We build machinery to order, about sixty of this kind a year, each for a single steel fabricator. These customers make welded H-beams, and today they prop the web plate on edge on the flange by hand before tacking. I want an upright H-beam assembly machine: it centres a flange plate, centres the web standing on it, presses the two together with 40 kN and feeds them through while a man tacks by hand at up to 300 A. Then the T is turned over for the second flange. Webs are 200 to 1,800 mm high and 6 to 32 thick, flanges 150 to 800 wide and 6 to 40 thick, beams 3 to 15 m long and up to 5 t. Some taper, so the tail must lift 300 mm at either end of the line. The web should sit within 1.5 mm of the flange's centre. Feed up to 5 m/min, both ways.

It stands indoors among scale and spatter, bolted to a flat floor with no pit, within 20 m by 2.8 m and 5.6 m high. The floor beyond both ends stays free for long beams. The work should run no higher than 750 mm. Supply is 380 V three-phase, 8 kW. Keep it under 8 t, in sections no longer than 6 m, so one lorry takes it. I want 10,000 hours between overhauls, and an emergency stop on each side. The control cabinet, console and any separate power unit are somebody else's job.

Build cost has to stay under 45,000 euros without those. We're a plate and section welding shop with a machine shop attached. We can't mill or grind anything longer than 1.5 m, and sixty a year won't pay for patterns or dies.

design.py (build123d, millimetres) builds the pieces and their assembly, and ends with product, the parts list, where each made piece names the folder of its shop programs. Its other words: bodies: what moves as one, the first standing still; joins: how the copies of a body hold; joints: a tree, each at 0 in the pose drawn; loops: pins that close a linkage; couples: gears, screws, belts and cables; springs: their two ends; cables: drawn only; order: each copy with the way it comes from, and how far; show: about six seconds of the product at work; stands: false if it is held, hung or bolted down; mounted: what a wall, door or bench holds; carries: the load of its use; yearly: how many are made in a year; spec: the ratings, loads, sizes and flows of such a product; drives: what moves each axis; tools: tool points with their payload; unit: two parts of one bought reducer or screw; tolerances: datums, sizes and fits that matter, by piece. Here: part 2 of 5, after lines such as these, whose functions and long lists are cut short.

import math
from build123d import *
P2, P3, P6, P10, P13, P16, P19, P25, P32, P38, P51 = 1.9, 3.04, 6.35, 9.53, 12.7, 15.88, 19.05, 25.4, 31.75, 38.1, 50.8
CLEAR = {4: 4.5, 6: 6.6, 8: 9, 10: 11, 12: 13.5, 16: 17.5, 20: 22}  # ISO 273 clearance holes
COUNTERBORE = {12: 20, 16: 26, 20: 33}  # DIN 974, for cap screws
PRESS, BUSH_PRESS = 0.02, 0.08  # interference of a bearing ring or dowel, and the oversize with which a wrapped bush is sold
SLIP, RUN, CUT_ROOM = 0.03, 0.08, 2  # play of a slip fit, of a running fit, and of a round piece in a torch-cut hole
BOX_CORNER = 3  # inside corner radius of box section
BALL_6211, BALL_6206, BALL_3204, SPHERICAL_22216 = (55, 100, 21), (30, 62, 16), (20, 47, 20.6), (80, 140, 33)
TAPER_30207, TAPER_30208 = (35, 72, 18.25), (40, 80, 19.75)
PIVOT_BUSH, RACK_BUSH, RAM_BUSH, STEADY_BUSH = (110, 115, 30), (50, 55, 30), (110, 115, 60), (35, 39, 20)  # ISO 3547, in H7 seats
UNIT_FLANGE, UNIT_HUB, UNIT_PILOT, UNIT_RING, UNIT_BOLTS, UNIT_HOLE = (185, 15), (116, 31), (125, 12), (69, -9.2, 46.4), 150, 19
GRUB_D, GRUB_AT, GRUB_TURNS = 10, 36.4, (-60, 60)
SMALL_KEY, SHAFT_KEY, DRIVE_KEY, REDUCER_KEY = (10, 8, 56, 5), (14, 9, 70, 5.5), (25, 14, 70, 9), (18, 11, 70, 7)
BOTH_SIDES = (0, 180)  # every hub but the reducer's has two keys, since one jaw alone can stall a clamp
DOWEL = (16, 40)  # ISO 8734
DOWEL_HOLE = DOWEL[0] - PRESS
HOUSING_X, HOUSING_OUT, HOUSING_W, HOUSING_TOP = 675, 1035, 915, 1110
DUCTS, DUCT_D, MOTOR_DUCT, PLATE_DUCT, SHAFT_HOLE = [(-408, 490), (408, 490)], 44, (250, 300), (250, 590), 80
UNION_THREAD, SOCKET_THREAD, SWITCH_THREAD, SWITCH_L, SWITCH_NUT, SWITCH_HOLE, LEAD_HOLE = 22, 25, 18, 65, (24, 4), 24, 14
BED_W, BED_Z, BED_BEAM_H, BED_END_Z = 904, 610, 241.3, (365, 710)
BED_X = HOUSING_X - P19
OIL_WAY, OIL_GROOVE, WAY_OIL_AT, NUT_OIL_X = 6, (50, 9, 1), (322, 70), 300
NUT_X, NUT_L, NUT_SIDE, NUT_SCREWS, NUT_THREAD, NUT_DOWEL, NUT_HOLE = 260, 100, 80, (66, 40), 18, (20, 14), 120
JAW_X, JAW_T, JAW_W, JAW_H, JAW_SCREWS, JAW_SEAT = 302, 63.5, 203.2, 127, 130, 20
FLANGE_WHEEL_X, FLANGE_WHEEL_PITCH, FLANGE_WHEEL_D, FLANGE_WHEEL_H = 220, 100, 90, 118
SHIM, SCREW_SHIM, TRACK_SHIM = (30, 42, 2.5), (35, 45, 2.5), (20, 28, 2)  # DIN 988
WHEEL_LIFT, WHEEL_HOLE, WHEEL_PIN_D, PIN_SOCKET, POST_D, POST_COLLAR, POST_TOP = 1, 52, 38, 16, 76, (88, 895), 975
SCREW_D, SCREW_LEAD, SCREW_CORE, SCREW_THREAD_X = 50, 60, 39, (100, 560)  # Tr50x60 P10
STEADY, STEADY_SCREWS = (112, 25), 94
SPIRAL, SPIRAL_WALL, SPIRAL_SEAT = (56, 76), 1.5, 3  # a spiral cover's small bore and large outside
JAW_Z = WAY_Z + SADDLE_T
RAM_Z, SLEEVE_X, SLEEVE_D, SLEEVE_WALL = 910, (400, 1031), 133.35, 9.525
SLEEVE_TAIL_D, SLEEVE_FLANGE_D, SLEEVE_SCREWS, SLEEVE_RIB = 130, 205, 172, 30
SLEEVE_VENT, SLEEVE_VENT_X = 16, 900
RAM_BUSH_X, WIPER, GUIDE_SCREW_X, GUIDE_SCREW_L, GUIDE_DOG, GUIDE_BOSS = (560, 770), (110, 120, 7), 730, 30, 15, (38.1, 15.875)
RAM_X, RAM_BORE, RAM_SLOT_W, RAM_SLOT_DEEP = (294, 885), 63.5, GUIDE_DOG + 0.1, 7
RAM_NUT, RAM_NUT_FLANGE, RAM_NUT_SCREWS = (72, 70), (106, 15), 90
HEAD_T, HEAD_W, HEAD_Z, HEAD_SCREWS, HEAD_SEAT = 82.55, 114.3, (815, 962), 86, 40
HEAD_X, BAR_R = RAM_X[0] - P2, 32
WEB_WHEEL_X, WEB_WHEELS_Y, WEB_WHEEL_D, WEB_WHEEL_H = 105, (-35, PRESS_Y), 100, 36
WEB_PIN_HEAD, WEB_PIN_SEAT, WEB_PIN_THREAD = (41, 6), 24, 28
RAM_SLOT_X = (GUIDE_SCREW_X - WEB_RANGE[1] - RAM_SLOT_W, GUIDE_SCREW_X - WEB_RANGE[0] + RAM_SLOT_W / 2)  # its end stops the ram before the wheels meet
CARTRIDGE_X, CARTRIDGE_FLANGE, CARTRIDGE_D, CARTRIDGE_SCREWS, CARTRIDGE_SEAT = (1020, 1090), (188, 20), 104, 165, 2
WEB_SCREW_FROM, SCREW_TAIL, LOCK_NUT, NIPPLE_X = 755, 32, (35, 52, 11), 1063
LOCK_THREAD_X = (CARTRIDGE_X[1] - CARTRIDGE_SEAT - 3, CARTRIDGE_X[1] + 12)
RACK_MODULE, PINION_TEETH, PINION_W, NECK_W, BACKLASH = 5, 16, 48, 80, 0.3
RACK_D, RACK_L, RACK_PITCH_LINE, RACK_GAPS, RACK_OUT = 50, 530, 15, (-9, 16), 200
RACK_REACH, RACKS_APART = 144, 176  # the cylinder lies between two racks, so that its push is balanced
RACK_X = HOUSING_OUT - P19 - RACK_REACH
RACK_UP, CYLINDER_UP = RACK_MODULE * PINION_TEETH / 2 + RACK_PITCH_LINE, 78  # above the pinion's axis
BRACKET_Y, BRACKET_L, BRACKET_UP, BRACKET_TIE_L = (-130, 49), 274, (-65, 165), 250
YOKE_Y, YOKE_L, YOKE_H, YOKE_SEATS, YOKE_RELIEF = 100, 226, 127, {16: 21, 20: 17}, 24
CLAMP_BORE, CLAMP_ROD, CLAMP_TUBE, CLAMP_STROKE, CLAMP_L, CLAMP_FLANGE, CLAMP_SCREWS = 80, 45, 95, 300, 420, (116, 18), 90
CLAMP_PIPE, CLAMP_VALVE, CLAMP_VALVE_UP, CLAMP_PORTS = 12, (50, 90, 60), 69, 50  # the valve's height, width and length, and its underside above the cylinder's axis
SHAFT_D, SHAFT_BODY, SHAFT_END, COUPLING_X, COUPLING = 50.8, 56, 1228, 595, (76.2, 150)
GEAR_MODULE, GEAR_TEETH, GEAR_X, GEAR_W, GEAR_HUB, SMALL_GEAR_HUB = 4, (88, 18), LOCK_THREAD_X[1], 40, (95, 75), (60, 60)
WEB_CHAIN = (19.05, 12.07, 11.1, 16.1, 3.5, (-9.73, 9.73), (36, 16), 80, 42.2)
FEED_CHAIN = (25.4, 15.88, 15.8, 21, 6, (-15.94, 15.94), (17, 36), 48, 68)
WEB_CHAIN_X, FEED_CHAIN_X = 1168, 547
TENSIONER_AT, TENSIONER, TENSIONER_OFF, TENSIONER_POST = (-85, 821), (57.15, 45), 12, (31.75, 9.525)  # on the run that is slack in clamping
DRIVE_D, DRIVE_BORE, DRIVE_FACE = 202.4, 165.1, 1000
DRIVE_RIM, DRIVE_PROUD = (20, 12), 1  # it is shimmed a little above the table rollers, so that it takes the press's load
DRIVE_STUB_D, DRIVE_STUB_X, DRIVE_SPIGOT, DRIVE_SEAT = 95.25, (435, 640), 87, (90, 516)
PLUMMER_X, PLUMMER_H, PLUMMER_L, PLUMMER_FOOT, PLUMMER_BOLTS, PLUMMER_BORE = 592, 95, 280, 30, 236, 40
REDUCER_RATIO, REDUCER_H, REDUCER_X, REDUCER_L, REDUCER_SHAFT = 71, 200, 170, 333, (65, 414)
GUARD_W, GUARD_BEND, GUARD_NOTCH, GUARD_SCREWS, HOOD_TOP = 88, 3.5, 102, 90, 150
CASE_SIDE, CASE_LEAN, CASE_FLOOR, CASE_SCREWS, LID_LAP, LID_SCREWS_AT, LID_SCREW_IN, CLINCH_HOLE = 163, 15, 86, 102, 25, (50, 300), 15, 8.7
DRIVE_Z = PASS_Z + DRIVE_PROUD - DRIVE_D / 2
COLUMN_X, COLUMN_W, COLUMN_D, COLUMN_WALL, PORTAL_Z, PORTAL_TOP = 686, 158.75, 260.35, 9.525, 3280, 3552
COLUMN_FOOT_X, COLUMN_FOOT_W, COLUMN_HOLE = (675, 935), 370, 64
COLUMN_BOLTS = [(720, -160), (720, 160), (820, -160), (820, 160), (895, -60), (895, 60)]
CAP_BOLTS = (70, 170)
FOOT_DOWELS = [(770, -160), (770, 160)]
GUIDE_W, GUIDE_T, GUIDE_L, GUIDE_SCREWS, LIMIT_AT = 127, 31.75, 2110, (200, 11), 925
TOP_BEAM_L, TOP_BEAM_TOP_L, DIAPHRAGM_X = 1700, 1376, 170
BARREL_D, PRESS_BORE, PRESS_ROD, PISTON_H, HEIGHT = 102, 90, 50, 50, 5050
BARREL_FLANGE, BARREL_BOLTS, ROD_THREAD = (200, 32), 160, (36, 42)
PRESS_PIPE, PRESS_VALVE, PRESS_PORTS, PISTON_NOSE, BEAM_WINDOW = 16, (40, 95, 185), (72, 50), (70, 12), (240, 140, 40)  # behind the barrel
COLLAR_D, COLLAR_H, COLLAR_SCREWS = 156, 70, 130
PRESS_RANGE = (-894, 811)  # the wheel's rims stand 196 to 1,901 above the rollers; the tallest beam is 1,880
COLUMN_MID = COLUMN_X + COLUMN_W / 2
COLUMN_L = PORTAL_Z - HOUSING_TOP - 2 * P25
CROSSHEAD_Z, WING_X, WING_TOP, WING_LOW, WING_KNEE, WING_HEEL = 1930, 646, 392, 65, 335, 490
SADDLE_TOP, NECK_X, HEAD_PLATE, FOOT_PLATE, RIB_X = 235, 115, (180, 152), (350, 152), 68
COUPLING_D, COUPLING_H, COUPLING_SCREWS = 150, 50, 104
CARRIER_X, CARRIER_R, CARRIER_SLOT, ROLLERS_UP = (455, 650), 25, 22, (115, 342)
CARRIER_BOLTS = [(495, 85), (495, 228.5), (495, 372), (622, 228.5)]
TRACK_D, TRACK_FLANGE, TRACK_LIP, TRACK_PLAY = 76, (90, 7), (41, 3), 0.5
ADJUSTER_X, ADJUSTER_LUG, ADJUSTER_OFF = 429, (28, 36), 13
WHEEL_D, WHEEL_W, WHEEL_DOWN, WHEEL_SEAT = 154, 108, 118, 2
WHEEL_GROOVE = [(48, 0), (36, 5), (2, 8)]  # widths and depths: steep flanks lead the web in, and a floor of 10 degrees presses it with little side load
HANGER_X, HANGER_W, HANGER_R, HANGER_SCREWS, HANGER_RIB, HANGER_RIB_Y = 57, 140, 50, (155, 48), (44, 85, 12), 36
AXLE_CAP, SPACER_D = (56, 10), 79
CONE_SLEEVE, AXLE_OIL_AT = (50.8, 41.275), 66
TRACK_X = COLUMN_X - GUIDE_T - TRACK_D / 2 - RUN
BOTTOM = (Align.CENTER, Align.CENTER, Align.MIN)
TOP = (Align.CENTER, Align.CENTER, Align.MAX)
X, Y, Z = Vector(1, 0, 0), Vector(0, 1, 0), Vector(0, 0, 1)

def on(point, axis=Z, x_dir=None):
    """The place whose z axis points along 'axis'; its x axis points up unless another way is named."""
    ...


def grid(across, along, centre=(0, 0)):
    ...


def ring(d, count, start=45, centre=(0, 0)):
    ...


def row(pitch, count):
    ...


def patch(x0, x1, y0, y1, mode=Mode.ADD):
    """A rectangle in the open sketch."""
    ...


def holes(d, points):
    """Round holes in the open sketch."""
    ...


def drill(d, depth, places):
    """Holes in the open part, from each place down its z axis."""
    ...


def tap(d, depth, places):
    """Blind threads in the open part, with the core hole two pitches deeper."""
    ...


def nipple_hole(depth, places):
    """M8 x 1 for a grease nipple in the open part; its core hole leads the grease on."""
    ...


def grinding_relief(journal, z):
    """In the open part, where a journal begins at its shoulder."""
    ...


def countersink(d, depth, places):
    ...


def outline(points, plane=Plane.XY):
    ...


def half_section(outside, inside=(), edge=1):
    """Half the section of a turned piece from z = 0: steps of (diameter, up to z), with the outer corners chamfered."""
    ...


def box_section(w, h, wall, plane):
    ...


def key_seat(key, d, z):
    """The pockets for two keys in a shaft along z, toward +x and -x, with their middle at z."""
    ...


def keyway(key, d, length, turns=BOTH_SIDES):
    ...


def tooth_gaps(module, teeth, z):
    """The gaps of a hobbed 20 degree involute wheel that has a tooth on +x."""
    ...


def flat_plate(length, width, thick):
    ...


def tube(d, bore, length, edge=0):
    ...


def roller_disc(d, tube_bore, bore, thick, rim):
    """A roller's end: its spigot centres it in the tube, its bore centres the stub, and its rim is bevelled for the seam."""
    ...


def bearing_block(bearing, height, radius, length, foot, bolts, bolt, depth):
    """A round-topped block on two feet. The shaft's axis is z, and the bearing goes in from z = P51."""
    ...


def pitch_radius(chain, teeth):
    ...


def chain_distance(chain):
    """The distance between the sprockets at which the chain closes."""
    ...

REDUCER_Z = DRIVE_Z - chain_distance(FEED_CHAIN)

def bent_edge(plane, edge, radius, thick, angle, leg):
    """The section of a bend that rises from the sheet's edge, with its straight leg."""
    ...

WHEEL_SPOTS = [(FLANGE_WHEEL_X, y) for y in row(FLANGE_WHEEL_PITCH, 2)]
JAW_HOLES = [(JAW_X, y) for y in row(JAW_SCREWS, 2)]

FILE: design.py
def make_jaw_block():
    with BuildPart() as block:
        Box(JAW_T, JAW_W, JAW_H, align=BOTTOM)
        drill(CLEAR[16], JAW_H, [(0, y, JAW_H) for _, y in JAW_HOLES])
    return block.part


def make_jaw_plate():
    with BuildPart() as plate:
        with BuildSketch() as plan:
            patch(FLANGE_WHEEL_X - WHEEL_PIN_D / 2 - 16, JAW_X + JAW_T / 2, -JAW_W / 2, JAW_W / 2)
            fillet(plan.vertices().group_by(Axis.X)[0], 25)
            holes(WHEEL_PIN_D, WHEEL_SPOTS)
        extrude(amount=P25)
        with Locations(*[(*p, P25) for p in JAW_HOLES]):
            CounterBoreHole(CLEAR[16] / 2, COUNTERBORE[16] / 2, JAW_SEAT)
        drill(8, 20, [on((x - WHEEL_PIN_D / 2 - 16, y, P25 / 2), -X) for x, y in WHEEL_SPOTS])
    return plate.part


def clamp_wheel(d, height):
    """Two 6206 bearings go in from below, and the wheel rests on them."""
    _, outside, width = BALL_6206
    with BuildPart() as wheel:
        revolve(half_section([(d, height)], [(outside - PRESS, WHEEL_LIFT + 2 * width), (WHEEL_HOLE, height)]), Axis.Z)
    return wheel.part


def make_flange_wheel():
    return clamp_wheel(FLANGE_WHEEL_D, FLANGE_WHEEL_H)


PIN_FOOT_Z = JAW_Z - PIN_SOCKET + 1


def wheel_pin(above):
    """z = 0 is its foot, in the saddle; its shoulder bears on the upper bearing."""
    shoulder = JAW_Z + SHIM[2] + 2 * BALL_6206[2] - PIN_FOOT_Z
    with BuildPart() as pin:
        revolve(half_section([(BALL_6206[0] - SLIP, shoulder), *[(d, z - PIN_FOOT_Z) for d, z in above]]), Axis.Z)
    return pin.part


def make_wheel_pin():
    return wheel_pin([(WHEEL_PIN_D - RUN, JAW_Z + JAW_H + P25 + 6)])


def make_guide_post():
    return wheel_pin([(WHEEL_PIN_D - RUN, JAW_Z + JAW_H + P25 + 1), POST_COLLAR, (POST_D, POST_TOP)])


# ================================================================ web clamp; z runs outward along the ram

SLEEVE_L, RAM_L = SLEEVE_X[1] - SLEEVE_X[0], RAM_X[1] - RAM_X[0]


def make_sleeve():
    """The flange is welded against the shoulder of its turned tail."""
    outside = [(SLEEVE_D, HOUSING_X - P16 - SLEEVE_X[0]), (SLEEVE_TAIL_D, SLEEVE_L)]
    with BuildPart() as sleeve:
        revolve(half_section(outside, [WIPER[1:], (RAM_BUSH[1], SLEEVE_L)], 0.5), Axis.Z)
        drill(20, 2 * SLEEVE_WALL, [on((0, SLEEVE_D / 2, GUIDE_SCREW_X - SLEEVE_X[0]), Y)])
        drill(SLEEVE_VENT, 2 * SLEEVE_WALL, [on((SLEEVE_D / 2, 0, SLEEVE_VENT_X - SLEEVE_X[0]), X)])  # the room behind the ram breathes here, and the lead screw is greased
    return sleeve.part


def make_sleeve_flange():
    with BuildPart() as flange:
        with BuildSketch():
            Circle(SLEEVE_FLANGE_D / 2)
            holes(SLEEVE_TAIL_D + 1, [(0, 0)])
            holes(12, ring(SLEEVE_SCREWS, 4))
        extrude(amount=P16)
    return flange.part


def make_guide_boss():
    """Gives the guide screw its length of thread."""
    side, thick = GUIDE_BOSS
    with BuildPart() as boss:
        Box(side, side, thick, align=BOTTOM)
        drill(20, thick, [(0, 0, thick)])
    return boss.part


def make_sleeve_rib():
    length = HOUSING_X - P16 - SLEEVE_X[0] - 10
    with BuildPart() as rib:
        extrude(outline([(0, 0), (length, 0), (length, 3), (0, SLEEVE_RIB)]), P10, dir=Z)
    return rib.part


def make_ram():
    # Its finish is that of the nose; the length that runs in the bushes stays bright
    with BuildPart() as ram:
        revolve(half_section([(RAM_BUSH[0] - RUN, RAM_L)], [(RAM_BORE, RAM_L - RAM_NUT[1] - 2), (RAM_NUT[0] + SLIP, RAM_L)]), Axis.Z)
        with BuildSketch(Plane((0, RAM_BUSH[0] / 2 - RAM_SLOT_DEEP, sum(RAM_SLOT_X) / 2 - RAM_X[0]), x_dir=Z, z_dir=Y)):
            SlotOverall(RAM_SLOT_X[1] - RAM_SLOT_X[0], RAM_SLOT_W)
        extrude(amount=2 * RAM_SLOT_DEEP, mode=Mode.SUBTRACT)
        tap(12, 24, [on((*p, 0), -Z) for p in ring(HEAD_SCREWS, 4)])
        tap(8, 18, [(*p, RAM_L) for p in ring(RAM_NUT_SCREWS, 4)])
    return ram.part


def make_head_shim():
    """Left out, doubled or changed for a thinner one, it brings the web wheels to the centre line."""
    with BuildPart() as shim:
        with BuildSketch():
            Circle(RAM_BUSH[0] / 2 - 1)
            holes(CLEAR[12], ring(HEAD_SCREWS, 4))
        extrude(amount=P2)
    return shim.part


def make_web_head():
    """z = 0 bears on the shim, x is up."""
    low, high = (z - RAM_Z for z in HEAD_Z)
    with BuildPart() as head:
        with BuildSketch():
            patch(low, high, -HEAD_W / 2, HEAD_W / 2)
        extrude(amount=HEAD_T)
        with Locations(*[(*p, HEAD_T) for p in ring(HEAD_SCREWS, 4)]):
            CounterBoreHole(CLEAR[12] / 2, COUNTERBORE[12] / 2, HEAD_T - HEAD_SEAT)
    return head.part


def make_wheel_bar():
    front, rear = WEB_WHEELS_Y
    with BuildPart() as bar:
        with BuildSketch():
            with Locations((WEB_WHEEL_X, (front + rear) / 2)):
                SlotCenterToCenter(rear - front, 2 * BAR_R, 90)
            add(outline([(WEB_WHEEL_X, front - BAR_R), (HEAD_X, front - BAR_R), (HEAD_X, BAR_R - front), (WEB_WHEEL_X + BAR_R, rear), (WEB_WHEEL_X, rear)]))
            holes(WEB_PIN_SEAT, [(WEB_WHEEL_X, y) for y in WEB_WHEELS_Y])
        extrude(amount=P25)
    return bar.part


def make_web_wheel():
    return clamp_wheel(WEB_WHEEL_D, WEB_WHEEL_H)


WEB_PIN_STACK = 2 * BALL_6206[2] + 2 * SHIM[2]  # two bearings and two shims lie between its head and the bar


def make_web_wheel_pin():
    head_d, head = WEB_PIN_HEAD
    bar = head + WEB_PIN_STACK
    with BuildPart() as pin:
        steps = [(head_d, head), (BALL_6206[0] - SLIP, bar - 1), (WEB_PIN_SEAT - SLIP, bar + P25 - 8), (20, bar + P25 - 8 + WEB_PIN_THREAD)]
        revolve(half_section(steps), Axis.Z)
    return pin.part


def make_screw_cartridge():
    """Holds a lead screw's two taper bearings, which take its thrust both ways. It centres itself in a sleeve's tail, or in the outer plate, where its recess seats a spiral cover."""
    length, spigot, seat = CARTRIDGE_X[1] - CARTRIDGE_X[0], HOUSING_OUT - CARTRIDGE_X[0], CARTRIDGE_SEAT + TAPER_30207[2]
    outside = [(RAM_BUSH[1] - 0.1, spigot), (CARTRIDGE_FLANGE[0], spigot + CARTRIDGE_FLANGE[1]), (CARTRIDGE_D, length)]
    inside = [(SPIRAL[1] + 1, SPIRAL_SEAT), (TAPER_30207[1] - PRESS, seat), (TAPER_30207[1] - 9, length - seat), (TAPER_30207[1] - PRESS, length)]
    with BuildPart() as cartridge:
        revolve(half_section(outside, inside, 0.5), Axis.Z)
        drill(CLEAR[12], CARTRIDGE_FLANGE[1], [(*p, spigot + CARTRIDGE_FLANGE[1]) for p in ring(CARTRIDGE_SCREWS, 4)])
        drill(8, CARTRIDGE_D / 2, [on((CARTRIDGE_D / 2, 0, NIPPLE_X - CARTRIDGE_X[0]), X)])  # M8 x 1
    return cartridge.part


# ================================================================ rack drives, gears and shafts

RACK_STEP = math.pi * RACK_MODULE
RACK_MESH = YOKE_Y + RACK_OUT
INNER_UNIT_X = HOUSING_X + P19
BODY_X = (INNER_UNIT_X + UNIT_RING[2] + CUT_ROOM, HOUSING_OUT + UNIT_RING[1])  # a pinion shaft's shoulders; the outer one lies against its bearing
PINIONS_X = (RACK_X - (RACKS_APART + PINION_W) / 2, RACK_X + (RACKS_APART + PINION_W) / 2)  # over both pinions
SHAFT_KEY_X = SHAFT_END - SHAFT_KEY[2] / 2 - 3
GEAR_KEY_X = GEAR_X + GEAR_HUB[1] / 2
RACK_SPOTS, CYLINDER_HOLES = [(x, RACK_UP) for x in row(RACKS_APART, 2)], grid(CLAMP_SCREWS, CLAMP_SCREWS, (0, CYLINDER_UP))


def make_rack_bracket():
    """x counts from the cylinder's axis, and its -x edge is welded to the outer plate; y counts up from the pinion's axis."""
    with BuildPart() as bracket:
        with BuildSketch() as shape:
            patch(-RACK_REACH, BRACKET_L - RACK_REACH, *BRACKET_UP)
            chamfer(shape.vertices().group_by(Axis.X)[-1], 15)
            holes(RACK_BUSH[1], RACK_SPOTS)
            holes(CLAMP_TUBE + CUT_ROOM, [(0, CYLINDER_UP)])
            patch(*row(CLAMP_PIPE + 2 * CUT_ROOM, 2), CYLINDER_UP, CYLINDER_UP + CLAMP_TUBE / 2 + CLAMP_PIPE + CUT_ROOM, Mode.SUBTRACT)  # for the cylinder's pipe
            holes(12, CYLINDER_HOLES)
        extrude(amount=P32)
    return bracket.part


def make_bracket_tie():
    """Two of them close a pair of brackets to a box."""
    return flat_plate(BRACKET_TIE_L, BRACKET_Y[1] - BRACKET_Y[0] - P32, P13)


def make_rack():
    """Its head lies at x = 0, its teeth point to +z."""
    tip, root, lean = RACK_PITCH_LINE + RACK_MODULE, RACK_PITCH_LINE - 1.25 * RACK_MODULE, math.tan(math.radians(20))
    gap = [(side * (RACK_STEP / 4 + BACKLASH / 2 + (z - RACK_PITCH_LINE) * lean), z) for side, z in ((-1, root), (1, root), (1, tip + 1), (-1, tip + 1))]
    with BuildPart() as rack:
        with BuildSketch(Plane.YZ):
            Circle((RACK_D - RUN) / 2)
            patch(-RACK_D, RACK_D, tip, RACK_D, Mode.SUBTRACT)
        extrude(amount=RACK_L)
        with BuildSketch(Plane.XZ):
            with Locations(*[(RACK_MESH - k * RACK_STEP, 0) for k in range(*RACK_GAPS)]):
                add(outline(gap))
        extrude(amount=RACK_D, both=True, mode=Mode.SUBTRACT)
        tap(16, 24, [on((0, 0, 0), -X)])
    return rack.part


def make_yoke():
    """Joins the cylinder's rod to both racks; y counts up from the pinion's axis. Four holes clear the heads of the cylinder's screws."""
    with BuildPart() as yoke:
        with BuildSketch():
            with Locations((0, CYLINDER_UP)):
                Rectangle(YOKE_L, YOKE_H)
            holes(YOKE_RELIEF, CYLINDER_HOLES)
        extrude(amount=P38)
        for screw, spots in ((16, RACK_SPOTS), (20, [(0, CYLINDER_UP)])):
            with Locations(*[(*p, P38) for p in spots]):
                CounterBoreHole(CLEAR[screw] / 2, COUNTERBORE[screw] / 2, P38 - YOKE_SEATS[screw])
    return yoke.part


def pinion_shaft(start, end, keys_x):
    """A shaft from |x| = start to end, with a pinion for each rack; the cylinder crosses the neck between them."""
    journal, tip, (low, high) = SHAFT_D - SLIP, RACK_MODULE * (PINION_TEETH + 2), PINIONS_X
    steps = [(journal, BODY_X[0]), (SHAFT_BODY, low), (tip, high), (SHAFT_BODY, BODY_X[1]), (journal, end)]
    with BuildPart() as shaft:
        revolve(half_section([(d, x - start) for d, x in steps], edge=0.5), Axis.Z)
        with BuildSketch(Plane.XZ):
            patch(SHAFT_BODY / 2, tip, *(RACK_X + z - start for z in row(NECK_W, 2)))
        revolve(axis=Axis.Z, mode=Mode.SUBTRACT)
        extrude(tooth_gaps(RACK_MODULE, PINION_TEETH, low - start), high - low, dir=Z, mode=Mode.SUBTRACT)
        for x in keys_x:
            key_seat(SHAFT_KEY, SHAFT_D, x - start)
    return shaft.part


COUNTER_X = (INNER_UNIT_X + UNIT_RING[1], GEAR_X + GEAR_HUB[1])
COUPLING_KEY, SHAFT_GAP = COUPLING[1] / 4, 1
CROSS_SHAFT_X, CROSS_KEYS_X = row(2 * COUPLING_X - SHAFT_GAP, 2), row(2 * (COUPLING_X - COUPLING_KEY), 2)
END_SHAFT_X, END_KEYS_X = (COUPLING_X + SHAFT_GAP / 2, SHAFT_END), (COUPLING_X + COUPLING_KEY, SHAFT_KEY_X)


def make_web_pinion_shaft():
    return pinion_shaft(*END_SHAFT_X, END_KEYS_X)


def make_flange_pinion_shaft():
    return pinion_shaft(*COUNTER_X, [GEAR_KEY_X])


def keyed_bar(start, end, keys_x):
    """Ground bar from x = start to end."""
    with BuildPart() as shaft:
        Cylinder((SHAFT_D - SLIP) / 2, end - start, align=BOTTOM)
        for x in keys_x:
            key_seat(SHAFT_KEY, SHAFT_D, x - start)
    return shaft.part


def make_cross_shaft():
    return keyed_bar(*CROSS_SHAFT_X, CROSS_KEYS_X)


def make_end_shaft():
    return keyed_bar(*END_SHAFT_X, END_KEYS_X)


def make_shaft_coupling():
    d, length = COUPLING
    with BuildPart() as coupling:
        revolve(half_section([(d, length)], [(SHAFT_D, length)]), Axis.Z)
        keyway(SHAFT_KEY, SHAFT_D, length)
        drill(8, d / 2, [on((d / 2, 0, length / 2 + z), X) for z in row(2 * COUPLING_KEY, 2)])
    return coupling.part


def spur_gear(teeth, hub, bore, key):
    with BuildPart() as gear:
        revolve(half_section([(GEAR_MODULE * (teeth + 2), GEAR_W), hub], [(bore, hub[1])]), Axis.Z)
        extrude(tooth_gaps(GEAR_MODULE, teeth, 0), GEAR_W, dir=Z, mode=Mode.SUBTRACT)
        keyway(key, bore, hub[1])
        drill(8, hub[0] / 2, [on((hub[0] / 2, 0, GEAR_W + 10), X)])
    return gear.part


def make_gear_wheel():
    return spur_gear(GEAR_TEETH[0], GEAR_HUB, SHAFT_D, SHAFT_KEY)


def make_screw_gear():
    return spur_gear(GEAR_TEETH[1], SMALL_GEAR_HUB, SCREW_TAIL, SMALL_KEY)


def make_tensioner_post():
    d, wall = TENSIONER_POST
    return tube(d, d - 2 * wall, WEB_CHAIN_X - TENSIONER[1] / 2 - HOUSING_OUT)


def make_chain_tensioner():
    """An eccentric, drawn at its slackest: it is turned against the chain and clamped by its screw."""
    d, thick = TENSIONER
    with BuildPart() as puck:
        Cylinder(d / 2, thick, align=BOTTOM)
        drill(CLEAR[12], thick, [(TENSIONER_OFF, 0, thick)])
    return puck.part


# ================================================================ feed roller

PLUMMER_SHOULDER = PLUMMER_X + PLUMMER_BORE - SPHERICAL_22216[2]
DRIVE_KEY_X = DRIVE_SEAT[1] + DRIVE_KEY[2] / 2 + 0.5


def make_drive_roller_tube():
    return tube(DRIVE_D, DRIVE_BORE, DRIVE_FACE - 2 * DRIVE_RIM[0])


def make_drive_roller_disc():
    return roller_disc(DRIVE_D, DRIVE_BORE, DRIVE_SPIGOT, P51, DRIVE_RIM)


def make_drive_stub():
    start, end = DRIVE_STUB_X
    steps = [(DRIVE_SPIGOT - RUN, DRIVE_FACE / 2), (DRIVE_STUB_D, DRIVE_SEAT[1]), (DRIVE_SEAT[0] - SLIP, PLUMMER_SHOULDER), (SPHERICAL_22216[0] + PRESS, end)]
    with BuildPart() as stub:
        revolve(half_section([(d, x - start) for d, x in steps]), Axis.Z)
        grinding_relief(SPHERICAL_22216[0] + PRESS, PLUMMER_SHOULDER - start)
    return stub.part


def make_keyed_drive_stub():
    with BuildPart() as stub:
        add(make_drive_stub())
        key_seat(DRIVE_KEY, DRIVE_SEAT[0], DRIVE_KEY_X - DRIVE_STUB_X[0])
    return stub.part


def make_plummer_block():
    return bearing_block(SPHERICAL_22216, PLUMMER_H, PLUMMER_H, PLUMMER_L, PLUMMER_FOOT, PLUMMER_BOLTS, 20, PLUMMER_BORE)


def make_plummer_shim():
    """Left out, doubled or changed for a thinner one, it levels the drive roller and sets its height."""
    with BuildPart() as shim:
        with BuildSketch():
            Rectangle(PLUMMER_L, P51)
            holes(CLEAR[20], [(x, 0) for x in row(PLUMMER_BOLTS, 2)])
        extrude(amount=P2)
    return shim.part


# The chain runs in a closed case, with a hood over the drive sprocket. They are drawn about the roller's axis, with y up.
GUARD_X = REDUCER_X + REDUCER_L
GUARD_RIM, LID_OUT = GUARD_BEND + P3, P3 + 0.1
CASE_DROP = DRIVE_Z - REDUCER_Z
CASE_HOLES = ring(CASE_SCREWS, 4, centre=(0, -CASE_DROP))
HOOD_H, HOOD_HALF = BED_END_Z[1] - DRIVE_Z, (CASE_SIDE + GUARD_BEND) / math.cos(math.radians(CASE_LEAN))
HOOD_HOLES = [(x, BED_X + P19 / 2 - GUARD_X) for x in row(GUARD_SCREWS, 2)]


def case_corners(out):
    """The flat between the bends, from the upper left corner round the bottom."""
    lean, floor = math.radians(CASE_LEAN), CASE_DROP + CASE_FLOOR
    top = (CASE_SIDE + out) / math.cos(lean)
    return [Vector(-top, 0), Vector(floor * math.tan(lean) - top, -floor), Vector(top - floor * math.tan(lean), -floor), Vector(top, 0)]


def case_edges(out, with_floor=True):
    corners = case_corners(out)
    return list(zip(corners, corners[1:]))[::1 if with_floor else 2]


def lid_screw_places(z):
    """On the outside of the lid's flanges, with z pointing outward."""
    (top, bottom), _ = case_edges(0, False)
    down = (bottom - top).normalized()
    places = [(top + down * at + down.cross(Z) * (GUARD_RIM + LID_OUT) + Z * z, down.cross(Z)) for at in LID_SCREWS_AT]
    return [on((side * p.X, p.Y, p.Z), (side * n.X, n.Y, 0)) for side in (-1, 1) for p, n in places]


def case_tray(out, edges, depth, round_holes):
    with BuildPart() as tray:
        with BuildSketch():
            add(outline(case_corners(out)))
            for d, points in [(GUARD_NOTCH, [(0, 0)]), *round_holes]:
                holes(d, points)
        extrude(amount=P3)
        for a, b in edges:
            along = (b - a).normalized()
            extrude(bent_edge(Plane(a, x_dir=along.cross(Z), z_dir=-along), 0, GUARD_BEND, P3, 90, depth - GUARD_RIM), (b - a).length, dir=along)
    return tray.part


def make_chain_case():
    with BuildPart() as case:
        add(case_tray(0, case_edges(0), GUARD_W - GUARD_RIM, [(REDUCER_SHAFT[0] + 13, [(0, -CASE_DROP)]), (CLEAR[6], CASE_HOLES)]))
        drill(CLINCH_HOLE, 3 * P3, lid_screw_places(GUARD_W - LID_SCREW_IN))
    return case.part


def make_case_lid():
    with BuildPart() as lid:
        add(case_tray(LID_OUT, case_edges(LID_OUT, False), LID_LAP, []))
        drill(CLEAR[6], 2 * P3, lid_screw_places(LID_SCREW_IN))
    return lid.part


def hood_line(out):
    """The corners of the hood's inside, or of a line 'out' beyond it."""
    skew, knee = out * math.tan(math.radians(22.5)), HOOD_H - HOOD_HALF + HOOD_TOP / 2
    half = [(HOOD_HALF + out, 1), (HOOD_HALF + out, knee + skew), (HOOD_TOP / 2 + skew, HOOD_H + out)]
    return half + [(-x, y) for x, y in half[::-1]]


def make_hood_band():
    """Its tongue reaches over the plummer block to the bed's end plate."""
    with BuildPart() as band:
        with BuildSketch() as section:
            with BuildLine():
                for out in (0, P3):
                    FilletPolyline(*hood_line(out), radius=GUARD_BEND + out)
                for end in (0, -1):
                    Line(hood_line(0)[end], hood_line(P3)[end])
            make_face()
        extrude(section.sketch, GUARD_W, dir=Z)
        with Locations((0, HOOD_H, GUARD_W)):
            Box(HOOD_TOP - 20, P3, HOUSING_X - 1 - GUARD_X - GUARD_W, align=(Align.CENTER, Align.MIN, Align.MIN))
        drill(CLEAR[6], P3, [on((x, HOOD_H + P3, z), Y) for x, z in HOOD_HOLES])
    return band.part


def make_hood_cheek():
    with BuildPart() as cheek:
        with BuildSketch() as shape:
            add(outline(hood_line(0)))
            fillet(shape.vertices().sort_by(Axis.Y)[2:], 2 * GUARD_BEND)
            holes(GUARD_NOTCH, [(0, 0)])
        extrude(amount=P3)
    return cheek.part


# ================================================================ portal

CAP_HOLES, CAP_DOWELS = grid(*CAP_BOLTS, (COLUMN_MID, 0)), grid(2 * COLUMN_MID, CAP_BOLTS[1])
BEAM_INSIDE = COLUMN_D - 2 * P13
HOSE_Z = (PORTAL_Z + PORTAL_TOP) / 2


def make_column():
    """Its middle is the origin, and the guide rail lies on -x."""
    with BuildPart() as column:
        extrude(box_section(COLUMN_W, COLUMN_D, COLUMN_WALL, Plane.XY), COLUMN_L / 2, both=True)
        drill(8, 2 * COLUMN_WALL, [on((-COLUMN_W / 2, 0, z), -X) for z in row(*GUIDE_SCREWS)])
        drill(SWITCH_HOLE, 2 * COLUMN_WALL, [on((-COLUMN_W / 2, 0, LIMIT_AT), -X)])
    return column.part


def make_column_foot():
    with BuildPart() as plate:
        with BuildSketch():
            patch(*COLUMN_FOOT_X, -COLUMN_FOOT_W / 2, COLUMN_FOOT_W / 2)
            holes(20, COLUMN_BOLTS)
            holes(DOWEL_HOLE, FOOT_DOWELS)
            holes(COLUMN_HOLE, [(COLUMN_MID, 0)])
        extrude(amount=P25)
    return plate.part


def make_column_cap():
    with BuildPart() as plate:
        with BuildSketch():
            RectangleRounded(COLUMN_W, COLUMN_D, COLUMN_WALL + BOX_CORNER)
            holes(20, grid(*CAP_BOLTS))
            holes(DOWEL_HOLE, [(0, y) for y in row(CAP_BOLTS[1], 2)])
            holes(COLUMN_HOLE, [(0, 0)])
        extrude(amount=P25)
    return plate.part


def make_guide_rail():
    with BuildPart() as rail:
        Box(GUIDE_L, GUIDE_W, GUIDE_T)
        countersink(8, GUIDE_T, [(x, 0, GUIDE_T / 2) for x in row(*GUIDE_SCREWS)])
        drill(SWITCH_THREAD, GUIDE_T, [(LIMIT_AT, 0, GUIDE_T / 2)])
    return rail.part


def make_beam_side():
    height = PORTAL_TOP - PORTAL_Z
    with BuildPart() as plate:
        extrude(outline([(-TOP_BEAM_L / 2, 0), (TOP_BEAM_L / 2, 0), (TOP_BEAM_TOP_L / 2, height), (-TOP_BEAM_TOP_L / 2, height)]), P13, dir=Z)
    return plate.part

def make_rear_beam_side():
    """A spanner reaches the press cylinder's hose ends and valve through its window."""
    with BuildPart() as plate:
        add(make_beam_side())
        with BuildSketch():
            with Locations((0, HOSE_Z - PORTAL_Z)):
                RectangleRounded(*BEAM_WINDOW)
        extrude(amount=P13, mode=Mode.SUBTRACT)
    return plate.part


def make_beam_bottom():
    with BuildPart() as plate:
        with BuildSketch():
            Rectangle(TOP_BEAM_L - 24, BEAM_INSIDE)
            holes(BARREL_D + 2, [(0, 0)])
            patch(*row(PRESS_PIPE + 2 * CUT_ROOM, 2), 0, BARREL_D / 2 + PRESS_PIPE + CUT_ROOM, Mode.SUBTRACT)  # for the pipe to the rod end
            holes(10, ring(COLLAR_SCREWS, 4))
            holes(CLEAR[20], [(side * x, y) for side in (-1, 1) for x, y in CAP_HOLES])
            holes(DOWEL_HOLE, CAP_DOWELS)
            holes(COLUMN_HOLE, [(x, 0) for x in row(2 * COLUMN_MID, 2)])
        extrude(amount=P19)
    return plate.part


def make_beam_top():
    with BuildPart() as plate:
        with BuildSketch():
            Rectangle(TOP_BEAM_TOP_L, BEAM_INSIDE)
            holes(BARREL_D + 2, [(0, 0)])
            holes(16, ring(BARREL_BOLTS, 6, 0))
            patch(*row(PRESS_VALVE[0] + 2 * CUT_ROOM, 2), 0, PRESS_VALVE[1] + CUT_ROOM, Mode.SUBTRACT)  # lets the cylinder's valve through
        extrude(amount=P19)
    return plate.part


def make_diaphragm():
    with BuildPart() as plate:
        with BuildSketch() as shape:
            Rectangle(BEAM_INSIDE, PORTAL_TOP - PORTAL_Z - 2 * P19)
            chamfer(shape.vertices(), 15)  # clears the long seams
            with Locations((PRESS_PORTS[0], 0)):
                SlotCenterToCenter(PRESS_PORTS[1], DUCT_D, 90, mode=Mode.SUBTRACT)
        extrude(amount=P13)
    return plate.part


def make_barrel_collar():
    with BuildPart() as collar:
        revolve(half_section([(COLLAR_D, COLLAR_H)], [(BARREL_D + 0.3, COLLAR_H)]), Axis.Z)
        countersink(10, COLLAR_H, [on((*p, 0), -Z) for p in ring(COLLAR_SCREWS, 4)])
    return collar.part


# ================================================================ crosshead and press wheel

HANGER_TOP = WHEEL_DOWN - P32 - P19  # from the axle up to the hanger's flange
AXLE_L = AXLE_CAP[1] + 2 * (HANGER_X + P32) - 1  # it ends short of its cap, which clamps the stack
CONE_X = WHEEL_W / 2 - WHEEL_SEAT  # the back face of a bearing's cone
CONE_SLEEVE_L = 2 * (CONE_X - TAPER_30208[2] + 2)


def make_crosshead_web():
    half = [(FOOT_PLATE[0] / 2, 0), (WING_HEEL, WING_LOW), (WING_X, WING_LOW), (WING_X, WING_TOP), (WING_KNEE, WING_TOP), (NECK_X, SADDLE_TOP),
            (HEAD_PLATE[0] / 2, SADDLE_TOP), (HEAD_PLATE[0] / 2, SADDLE_TOP - P25)]
    with BuildPart() as web:
        with BuildSketch():
            add(outline(half + [(-x, y) for x, y in half[::-1]]))
            holes(CLEAR[12], [(side * x, y) for side in (-1, 1) for x, y in CARRIER_BOLTS])
        extrude(amount=P38)
    return web.part


def make_crosshead_top():
    with BuildPart() as plate:
        with BuildSketch():
            Rectangle(*HEAD_PLATE)
            holes(12, ring(COUPLING_SCREWS, 4))
        extrude(amount=P25)
    return plate.part


def make_crosshead_foot():
    with BuildPart() as plate:
        with BuildSketch():
            Rectangle(*FOOT_PLATE)
            holes(12, grid(2 * HANGER_SCREWS[0], 2 * HANGER_SCREWS[1]))
        extrude(amount=P32)
    return plate.part


def make_crosshead_rib():
    return flat_plate((HEAD_PLATE[1] - P38) / 2, SADDLE_TOP - P25, P19)


def make_adjuster_lug():
    with BuildPart() as lug:
        with BuildSketch():
            patch(0, ADJUSTER_LUG[0], -ADJUSTER_LUG[1] / 2, ADJUSTER_LUG[1] / 2)
            holes(12, [(ADJUSTER_OFF, 0)])
        extrude(amount=P19)
    return lug.part


def make_roller_carrier():
    """Carries two track wheels; slots let the adjusting screws push it toward the rail."""
    with BuildPart() as plate:
        with BuildSketch() as shape:
            patch(*CARRIER_X, WING_LOW, WING_TOP)
            fillet(shape.vertices().group_by(Axis.X)[-1], CARRIER_R)
            with Locations(*CARRIER_BOLTS):
                SlotOverall(CARRIER_SLOT, CLEAR[12], mode=Mode.SUBTRACT)
            holes(20, [(TRACK_X, y) for y in ROLLERS_UP])
        extrude(amount=P25)
    return plate.part


TRACK_BEARING_Y = P38 / 2 + P25 + 2 * TRACK_SHIM[2]  # from the crosshead's middle plane
TRACK_Y = TRACK_BEARING_Y - TRACK_LIP[1]
TRACK_W = GUIDE_W / 2 + TRACK_PLAY + TRACK_FLANGE[1] - TRACK_Y


def make_track_wheel():
    """Its tread runs on the rail's face and its flange beside the rail's edge; the lip takes the flange's thrust to the bearing."""
    with BuildPart() as wheel:
        revolve(half_section([(TRACK_D, TRACK_W - TRACK_FLANGE[1]), (TRACK_FLANGE[0], TRACK_W)], [TRACK_LIP, (BALL_3204[1] - PRESS, TRACK_W)], 0.5), Axis.Z)
    return wheel.part


def make_rod_coupling():
    with BuildPart() as coupling:
        revolve(half_section([(COUPLING_D, COUPLING_H)], [(ROD_THREAD[0], COUPLING_H)]), Axis.Z)  # M36 x 2
        drill(CLEAR[12], COUPLING_H, [(*p, COUPLING_H) for p in ring(COUPLING_SCREWS, 4)])
        drill(8, COUPLING_D / 2, [on((0, COUPLING_D / 2, COUPLING_H / 2), Y)])  # the set screw that locks the rod
        drill(CLEAR[8], COUPLING_D / 2 - ROD_THREAD[0], [on((0, COUPLING_D / 2, COUPLING_H / 2), Y)])
    return coupling.part


def make_hanger_cheek():
    with BuildPart() as cheek:
        with BuildSketch():
            with BuildLine():
                nose = CenterArc((0, 0), HANGER_R, 195, 150)
                Polyline(nose @ 1, (HANGER_W / 2, HANGER_TOP), (-HANGER_W / 2, HANGER_TOP), nose @ 0)
            make_face()
            holes(TAPER_30208[0], [(0, 0)])
        extrude(amount=P32)
    return cheek.part


def make_hanger_flange():
    with BuildPart() as plate:
        with BuildSketch():
            patch(HANGER_X, FOOT_PLATE[0] / 2, -FOOT_PLATE[1] / 2, FOOT_PLATE[1] / 2)
            holes(CLEAR[12], [(HANGER_SCREWS[0], y) for y in row(2 * HANGER_SCREWS[1], 2)])
        extrude(amount=P19)
    return plate.part


def make_hanger_rib():
    top, height, toe = HANGER_RIB
    with BuildPart() as rib:
        extrude(outline([(0, 0), (top, 0), (top / 2, -height / 4), (toe, -height), (0, -height)]), P10, dir=Z)
    return rib.part


def wheel_groove():
    return [(WHEEL_D / 2 - deep, (WHEEL_W + side * width) / 2) for side in (-1, 1) for width, deep in WHEEL_GROOVE[::-side]]


def make_press_wheel():
    """The groove takes a web's edge; the rims bear on an upper flange."""
    seat, bore = WHEEL_SEAT + TAPER_30208[2], TAPER_30208[1] - PRESS
    with BuildPart() as wheel:
        revolve(half_section([(WHEEL_D, WHEEL_W)], [(bore, seat), (TAPER_30208[1] - 10, WHEEL_W - seat), (bore, WHEEL_W)], 1.5), Axis.Z)
        revolve(outline(wheel_groove(), Plane.XZ), Axis.Z, mode=Mode.SUBTRACT)
    return wheel.part


def make_press_axle():
    """Grease goes in through its head, and out between the bearings."""
    with BuildPart() as axle:
        revolve(half_section([AXLE_CAP, (TAPER_30208[0] - SLIP, AXLE_L)]), Axis.Z)
        tap(12, 25, [(0, 0, AXLE_L)])
        nipple_hole(AXLE_OIL_AT + OIL_WAY / 2, [on((0, 0, 0), -Z)])
        drill(OIL_WAY, TAPER_30208[0] / 2, [on((TAPER_30208[0] / 2, 0, AXLE_OIL_AT), X)])
    return axle.part


def make_cone_sleeve():
    """Takes the axle screw's force from cone to cone, past the rollers. It is ground to suit its bearings, for 0.05 of end play."""
    d, bore = CONE_SLEEVE
    with BuildPart() as sleeve:
        add(tube(d, bore, CONE_SLEEVE_L))
        drill(OIL_WAY, d / 2, [on((d / 2, 0, CONE_SLEEVE_L / 2), X)])
    return sleeve.part


def make_axle_spacer():
    """It enters the wheel's bore, and shields the bearing's grease."""
    return tube(SPACER_D, TAPER_30208[0] + 0.2, HANGER_X - WHEEL_W / 2 + WHEEL_SEAT, 0.5)


def make_axle_cap():
    with BuildPart() as cap:
        revolve(half_section([AXLE_CAP]), Axis.Z)
        countersink(12, AXLE_CAP[1], [(0, 0, AXLE_CAP[1])])
    return cap.part


# ================================================================ bought parts


def hexagon(flats, z=0):
    with BuildSketch(Plane.XY.offset(z)) as sketch:
        RegularPolygon(flats / 2, 6, major_radius=False)
    return sketch.sketch


def make_screw(standard, d, length):
    """The origin lies on the face that bears on the work; the shank points to -z."""
    key = {4: 3, 6: 5, 8: 6, 10: 8, 12: 10, 16: 14, 20: 17}[d]
    with BuildPart() as screw:
        Cylinder(d / 2, length, align=TOP)
        chamfer(screw.edges().group_by(Axis.Z)[0], 0.6)
        if standard == "ISO4017":
            extrude(hexagon(1.5 * d), 0.625 * d)
        elif standard == "ISO4762":
            Cylinder({4: 7, 8: 13}.get(d, 1.5 * d) / 2, d, align=BOTTOM)
            chamfer(screw.edges().group_by(Axis.Z)[-1], d / 10)
            extrude(hexagon(key, d), -0.55 * d, mode=Mode.SUBTRACT)
        elif standard == "DIN7984":
            Cylinder(0.75 * d, 0.55 * d, align=BOTTOM)
            chamfer(screw.edges().group_by(Axis.Z)[-1], d / 20)
            extrude(hexagon(0.7 * d, 0.55 * d), -0.375 * d, mode=Mode.SUBTRACT)
        elif standard == "ISO10642":
            Cone(d / 2, 1.12 * d, 0.62 * d, align=TOP)
            extrude(hexagon(0.65 * d), -0.4 * d, mode=Mode.SUBTRACT)
        elif standard == "ISO7380":
            Cylinder(0.875 * d, 0.55 * d, align=BOTTOM)
            fillet(screw.edges().group_by(Axis.Z)[-1], 0.45 * d)
            extrude(hexagon(4, 0.55 * d), -0.35 * d, mode=Mode.SUBTRACT)
        else:
            extrude(hexagon(d / 2), -d / 2, mode=Mode.SUBTRACT)
    return screw.part


NUT_H = {12: 10.8, 20: 18}


def make_nut(d):
    with BuildPart() as nut:
        extrude(hexagon(1.5 * d), NUT_H[d])
        drill(d, NUT_H[d], [(0, 0, NUT_H[d])])
    return nut.part


def make_guide_screw():
    """ISO 4028 M20; z = 0 is the tip of its dog."""
    with BuildPart() as screw:
        revolve(half_section([(GUIDE_DOG, 8), (20, GUIDE_SCREW_L)], edge=0.5), Axis.Z)
        extrude(hexagon(10, GUIDE_SCREW_L), -8, mode=Mode.SUBTRACT)
    return screw.part


def make_dowel():
    with BuildPart() as dowel:
        revolve(half_section([(DOWEL[0] + 0.012, DOWEL[1])]), Axis.Z)  # m6
    return dowel.part


def make_key(key):
    with BuildPart() as part:
        with BuildSketch():
            SlotOverall(key[2] - 0.2, key[0])
        extrude(amount=key[1])
    return part.part


def race(bearing):
    return bearing[0] + 0.38 * (bearing[1] - bearing[0])


def race_steps(bearing, play):
    # The row of balls or rollers is drawn as a rib on the inner ring, in the outer ring's track
    bore, outside, width = bearing
    land = race(bearing) + play
    return [(land, 0.3 * width - play / 2), (land + 0.3 * (outside - bore), 0.7 * width + play / 2), (land, width)]


def make_inner_ring(bearing):
    with BuildPart() as part:
        revolve(half_section(race_steps(bearing, 0), [bearing[::2]], 0.8), Axis.Z)
    return part.part


def make_outer_ring(bearing):
    with BuildPart() as part:
        revolve(half_section([bearing[1:]], race_steps(bearing, 0.1), 0.8), Axis.Z)
    return part.part


def make_taper_ring(bearing, is_cup):
    """The cone's back face lies on z = 0, the cup's on z = width."""
    bore, outside, width = bearing
    wide, narrow = outside / 2 - 3, outside / 2 - 7.5
    cup = [(wide - 0.9, 4), (outside / 2, 4), (outside / 2, width - 0.8), (outside / 2 - 0.8, width), (narrow + 0.05, width)]
    slope = (wide - 0.95 - narrow) / (width - 4)
    cone = [(bore / 2, 0.8), (bore / 2 + 0.8, 0), (bore / 2 + 8, 0), (wide - 0.95, 4), (narrow + 2 * slope, width - 2), (bore / 2, width - 2)]
    with BuildPart() as part:
        revolve(outline(cup if is_cup else cone, Plane.XZ), Axis.Z)
    return part.part


def make_bush(bush):
    """Outside as sold, and inside as it closes in its seat."""
    return tube(bush[1] + BUSH_PRESS, bush[0], bush[2], 0.5)


def make_washer(washer):
    return tube(washer[1], washer[0], washer[2])


def make_wiper():
    return tube(WIPER[1], WIPER[0] - RUN, WIPER[2], 0.5)


CLINCH_NUT, CLINCH_SHANK = (11, 4), 0.9


def make_clinch_nut():
    with BuildPart() as nut:
        Cylinder(CLINCH_NUT[0] / 2, CLINCH_NUT[1], align=BOTTOM)
        Cylinder(CLINCH_HOLE / 2, CLINCH_SHANK, align=TOP)
        drill(6, CLINCH_NUT[1] + CLINCH_SHANK, [(0, 0, CLINCH_NUT[1])])
    return nut.part


GREASE_NIPPLE_D = 8  # thread, major diameter
GREASE_NIPPLE_DEEP = 5.5  # length of the thread
GREASE_NIPPLE_AF = 9  # hexagon, across flats
GREASE_NIPPLE_BODY = 3  # height of the hexagon
GREASE_NIPPLE_ANGLE = 0  # the head's lean from the thread's axis
GREASE_NIPPLE_Z = 3  # height at which the head's axis leaves the thread's
GREASE_NIPPLE_OUT = 0  # along the head's axis to its foot
GREASE_NIPPLE_HEAD = 6.5  # diameter of the head's bead, which the coupler grips


def make_grease_nipple_nipple():
    lean = math.radians(GREASE_NIPPLE_ANGLE)
    along = (math.sin(lean), 0, math.cos(lean))
    with BuildPart() as nipple:
        Cylinder(GREASE_NIPPLE_D / 2, GREASE_NIPPLE_DEEP, align=(Align.CENTER, Align.CENTER, Align.MAX))
        chamfer(nipple.edges().group_by(Axis.Z)[0], 0.6)
        with BuildSketch():
            RegularPolygon(GREASE_NIPPLE_AF / 2, 6, major_radius=False, rotation=30)  # a flat faces +x
        extrude(amount=GREASE_NIPPLE_BODY)
        with BuildSketch(Plane(origin=(0, 0, GREASE_NIPPLE_Z), x_dir=(along[2], 0, -along[0]), z_dir=(0, -1, 0))):  # half the head
            f = GREASE_NIPPLE_OUT
            Polygon((0, 0), (3, 0), (3, f), (2.45, f + 1.4), (2.45, f + 2.8), (GREASE_NIPPLE_HEAD / 2, f + 3.8), (GREASE_NIPPLE_HEAD / 2, f + 4.9), (1.6, f + 7.5), (0, f + 7.5), align=None)
        revolve(axis=Axis((0, 0, GREASE_NIPPLE_Z), along))
        with Locations(Plane(origin=(0, 0, GREASE_NIPPLE_Z), x_dir=(along[2], 0, -along[0]), z_dir=along).offset(GREASE_NIPPLE_OUT + 7.5)):
            Cylinder(1, 1, mode=Mode.SUBTRACT)
            with Locations((0, 0, -0.9)):
                Sphere(0.9)  # the ball that closes it
        with Locations((0, 0, -GREASE_NIPPLE_DEEP)):
            Cylinder(1.25, GREASE_NIPPLE_DEEP + GREASE_NIPPLE_Z, align=(Align.CENTER, Align.CENTER, Align.MIN), mode=Mode.SUBTRACT)
    return nipple.part


def make_lock_nut():
    bore, outside, width = LOCK_NUT
    with BuildPart() as nut:
        revolve(half_section([(outside, width)], [(bore, width)]), Axis.Z)
        with PolarLocations(outside / 2, 4):
            Box(4, 5, 3 * width, mode=Mode.SUBTRACT)
    return nut.part


def make_unit_housing():
    (pilot_d, pilot), (hub_d, hub_h) = UNIT_PILOT, UNIT_HUB
    with BuildPart() as housing:
        with BuildSketch():
            Circle(UNIT_FLANGE[0] / 2)
            holes(UNIT_HOLE, ring(UNIT_BOLTS, 4))
        extrude(amount=UNIT_FLANGE[1])
        Cylinder(hub_d / 2, hub_h, align=BOTTOM)
        chamfer(housing.edges().group_by(Axis.Z)[-1], 5)
        Cylinder((pilot_d - RUN) / 2, pilot, align=TOP)
        chamfer(housing.edges().group_by(Axis.Z)[0], 1)
        drill(0.7 * hub_d, 4, [(0, 0, hub_h), on((0, 0, -pilot), -Z)])
        drill(UNIT_RING[0] + 0.1, hub_h + pilot, [(0, 0, hub_h)])
    return housing.part


def grub_places(d):
    """The places of a ring's two grub screws, on the diameter d."""
    return [Rot(0, 0, turn) * on((d / 2, 0, GRUB_AT - UNIT_RING[1]), X, Z) for turn in GRUB_TURNS]


def make_unit_ring():
    d, low, high = UNIT_RING
    with BuildPart() as part:
        add(tube(d, SHAFT_D, high - low, 0.8))
        drill(GRUB_D, d / 2, grub_places(d))
    return part.part


def chain_pins(chain):
    """Where the pins lie: the first sprocket is at the origin, the second along +x, and a pin sits at the far pole of each."""
    pitch, (first, second), links = chain[0], chain[6], chain[7]
    r1, r2, distance = pitch_radius(chain, first), pitch_radius(chain, second), chain_distance(chain)
    lean = math.asin((r1 - r2) / distance)
    wrap, run = first * (0.25 + lean / (2 * math.pi)), distance * math.cos(lean) / pitch
    half = []
    for k in range(links // 2 + 1):
        if k <= wrap:
            half.append((-r1 * math.cos(2 * math.pi * k / first), r1 * math.sin(2 * math.pi * k / first)))
        elif k <= wrap + run:
            half.append((r1 * math.sin(lean) + (k - wrap) * pitch * math.cos(lean), r1 * math.cos(lean) - (k - wrap) * pitch * math.sin(lean)))
        else:
            back = 2 * math.pi * (links / 2 - k) / second
            half.append((distance + r2 * math.cos(back), r2 * math.sin(back)))
    return [Vector(p) for p in half + [(x, -y) for x, y in half[-2:0:-1]]]


def make_chain(chain):
    _, roller, tooth, height, plate, rows, _, _, width = chain
    pins, inside = chain_pins(chain), tooth + 0.8
    with BuildSketch() as plates:
        for a, b in zip(pins, pins[1:] + pins[:1]):
            with Locations(Location((a + b) / 2, math.degrees(math.atan2(b.Y - a.Y, b.X - a.X)))):
                Rectangle((b - a).length, 0.7 * height)
        with Locations(*pins):
            Circle(height / 2)
    faces = [rows[0] - inside / 2 - plate, *(z + side * inside / 2 for z in rows for side in (-1, 1)), rows[-1] + inside / 2 + plate]
    with BuildPart() as part:
        for low, high in zip(faces[::2], faces[1::2]):
            extrude(Pos(0, 0, low) * plates.sketch, high - low, dir=Z)
        with Locations(*pins):
            Cylinder(roller / 2, faces[-2] - faces[1] + 1)
            Cylinder(roller / 4, width)
    return part.part


# Sprockets: chain, which of its two, bore, key, hub diameter, hub's ends and set screw from the chain's plane
SPROCKETS = {
    "Cross shaft sprocket": (WEB_CHAIN, 0, SHAFT_D, SHAFT_KEY, 95, (-15, 60), 35),
    "Web screw sprocket": (WEB_CHAIN, 1, SCREW_TAIL, SMALL_KEY, 72, (-15, 60), 35),
    "Reducer sprocket": (FEED_CHAIN, 0, REDUCER_SHAFT[0], REDUCER_KEY, 104, (-31, 38), 31),
    "Drive sprocket": (FEED_CHAIN, 1, DRIVE_SEAT[0], DRIVE_KEY, 130, (-31, 38), 31),
}


def make_sprocket(name):
    """A roller's seat and the keyway lie on +x."""
    chain, which, bore, key, hub_d, (hub_start, hub_end), screw_at = SPROCKETS[name]
    pitch, roller, tooth, rows, teeth = chain[0], chain[1], chain[2], chain[5], chain[6][which]
    radius, seat = pitch_radius(chain, teeth), 0.505 * roller
    with BuildSketch() as rim:
        Circle(radius + 0.2 * pitch)
        with PolarLocations(radius, teeth):
            Circle(seat, mode=Mode.SUBTRACT)
            add(outline([(-0.5 * seat, -0.866 * seat), (0.3 * pitch, -0.866 * seat - 0.55 * (0.3 * pitch + 0.5 * seat)), (0.3 * pitch, 0.866 * seat + 0.55 * (0.3 * pitch + 0.5 * seat)), (-0.5 * seat, 0.866 * seat)]), mode=Mode.SUBTRACT)
    with BuildPart() as sprocket:
        for z in rows:
            extrude(Pos(0, 0, z) * rim.sketch, tooth / 2, both=True)
        with Locations((0, 0, hub_end)):
            Cylinder(hub_d / 2, hub_end - hub_start, align=TOP)
        drill(bore, 3 * hub_end, [(0, 0, hub_end)])
        keyway(key, bore, hub_end, (0,) if key == REDUCER_KEY else BOTH_SIDES)
        drill(8, hub_d / 2, [on((hub_d / 2, 0, screw_at), X)])
    return sprocket.part


FLANGE_SCREW_X = (2 - BED_X, GEAR_X + SMALL_GEAR_HUB[1])
SCREW_SHOULDERS = (STEADY[1] + 5 - BED_X, CARTRIDGE_X[0] + CARTRIDGE_SEAT - SCREW_SHIM[2])  # the left one floats; a support ring lies between the right one and its bearing
SMALL_GEAR_KEY_X = GEAR_X + SMALL_GEAR_HUB[1] - SMALL_KEY[2] / 2 - 2
WEB_SCREW_KEY_X = SHAFT_END - SMALL_KEY[2] / 2 - 4
NUT_ENDS = [(SPIRAL[1] - 2 * SPIRAL_WALL - 0.5, SPIRAL_SEAT), (SPIRAL[0] - 0.5, 2 * SPIRAL_SEAT)]  # spigots for a cover's large end, and for its small one
# Spiral covers: body and x of the large end, and of the small one
SPIRALS = {
    "Screw cover left": (("frame", STEADY[1] - SPIRAL_SEAT - BED_X), ("left flange slide", -NUT_X - NUT_L / 2 - SPIRAL_SEAT)),
    "Screw cover middle": (("right flange slide", NUT_X - NUT_L / 2), ("left flange slide", NUT_L / 2 + SPIRAL_SEAT - NUT_X)),
    "Screw cover right": (("frame", CARTRIDGE_X[0] + SPIRAL_SEAT), ("right flange slide", NUT_X + NUT_L / 2 + SPIRAL_SEAT)),
}


def screw_tail(end):
    """The steps of a lead screw's fixed end: the seat of both cones, the lock nut's thread, and the keyed tail."""
    return [(TAPER_30207[0] - SLIP, LOCK_THREAD_X[0]), (LOCK_NUT[0], LOCK_THREAD_X[1]), (SCREW_TAIL - SLIP, end)]


def make_flange_screw():
    """Right-hand thread on the right, left-hand on the left, drawn plain; z is the machine's x less that of its left end."""
    (start, end), (near, far), journal = FLANGE_SCREW_X, SCREW_THREAD_X, STEADY_BUSH[0] - RUN
    steps = [(journal, SCREW_SHOULDERS[0]), (SCREW_CORE, -far), (SCREW_D, -near), (SCREW_CORE, near), (SCREW_D, far), (SCREW_CORE, SCREW_SHOULDERS[1]), *screw_tail(end)]
    with BuildPart() as screw:
        revolve(half_section([(d, x - start) for d, x in steps], edge=0.3), Axis.Z)
        key_seat(SMALL_KEY, SCREW_TAIL, SMALL_GEAR_KEY_X - start)
    return screw.part


def make_block_nut():
    with BuildPart() as nut:
        Box(NUT_L, NUT_SIDE, NUT_SIDE)
        for d, out in NUT_ENDS:
            Cylinder(d / 2, NUT_L + 2 * out, rotation=(0, 90, 0))
        drill(SCREW_D + 0.2, 2 * NUT_L, [on((NUT_L, 0, 0), X)])
        drill(OIL_WAY, NUT_SIDE / 2, [(NUT_OIL_X - NUT_X, 0, NUT_SIDE / 2)])
        drill(12, NUT_THREAD, [(*p, NUT_SIDE / 2) for p in grid(*NUT_SCREWS)])
        drill(DOWEL_HOLE, NUT_DOWEL[1], [(0, NUT_DOWEL[0], NUT_SIDE / 2)])
    return nut.part


def make_screw_cover(name):
    """A telescopic spiral of spring steel strip that keeps scale and spatter off the thread; its large end lies on z = 0."""
    # Its turns are drawn as one cone
    (_, start), (_, end) = SPIRALS[name]
    small, large, length = SPIRAL[0] / 2, SPIRAL[1] / 2, abs(end - start)
    with BuildPart() as cover:
        revolve(outline([(large - SPIRAL_WALL, 0), (large, 0), (small + SPIRAL_WALL, length), (small, length)], Plane.XZ), Axis.Z)
    return cover.part


def make_web_screw():
    steps = [(SCREW_D, CARTRIDGE_X[0] + CARTRIDGE_SEAT), *screw_tail(SHAFT_END)]
    with BuildPart() as screw:
        revolve(half_section([(d, x - WEB_SCREW_FROM) for d, x in steps]), Axis.Z)
        key_seat(SMALL_KEY, SCREW_TAIL, WEB_SCREW_KEY_X - WEB_SCREW_FROM)
    return screw.part


def make_flanged_nut():
    (d, length), (flange_d, flange) = RAM_NUT, RAM_NUT_FLANGE
    with BuildPart() as nut:
        revolve(half_section([(d, length), (flange_d, length + flange)], [(SCREW_D + 0.2, length + flange)]), Axis.Z)
        drill(CLEAR[8], flange, [(*p, length + flange) for p in ring(RAM_NUT_SCREWS, 4)])
    return nut.part


BARREL_FOOT_Z = PORTAL_Z - COLLAR_H + 2
ROD_END_Z = CROSSHEAD_Z + SADDLE_TOP + COUPLING_H - ROD_THREAD[1]
PRESS_STROKE = PRESS_RANGE[1] - PRESS_RANGE[0]


def oil_way(d, corners):
    """A passage in the open part."""
    for a, b in zip(corners, corners[1:]):
        run = Vector(b) - Vector(a)
        drill(d, run.length + d / 2, [on(Vector(b) + run.normalized() * d / 4, run.normalized())])
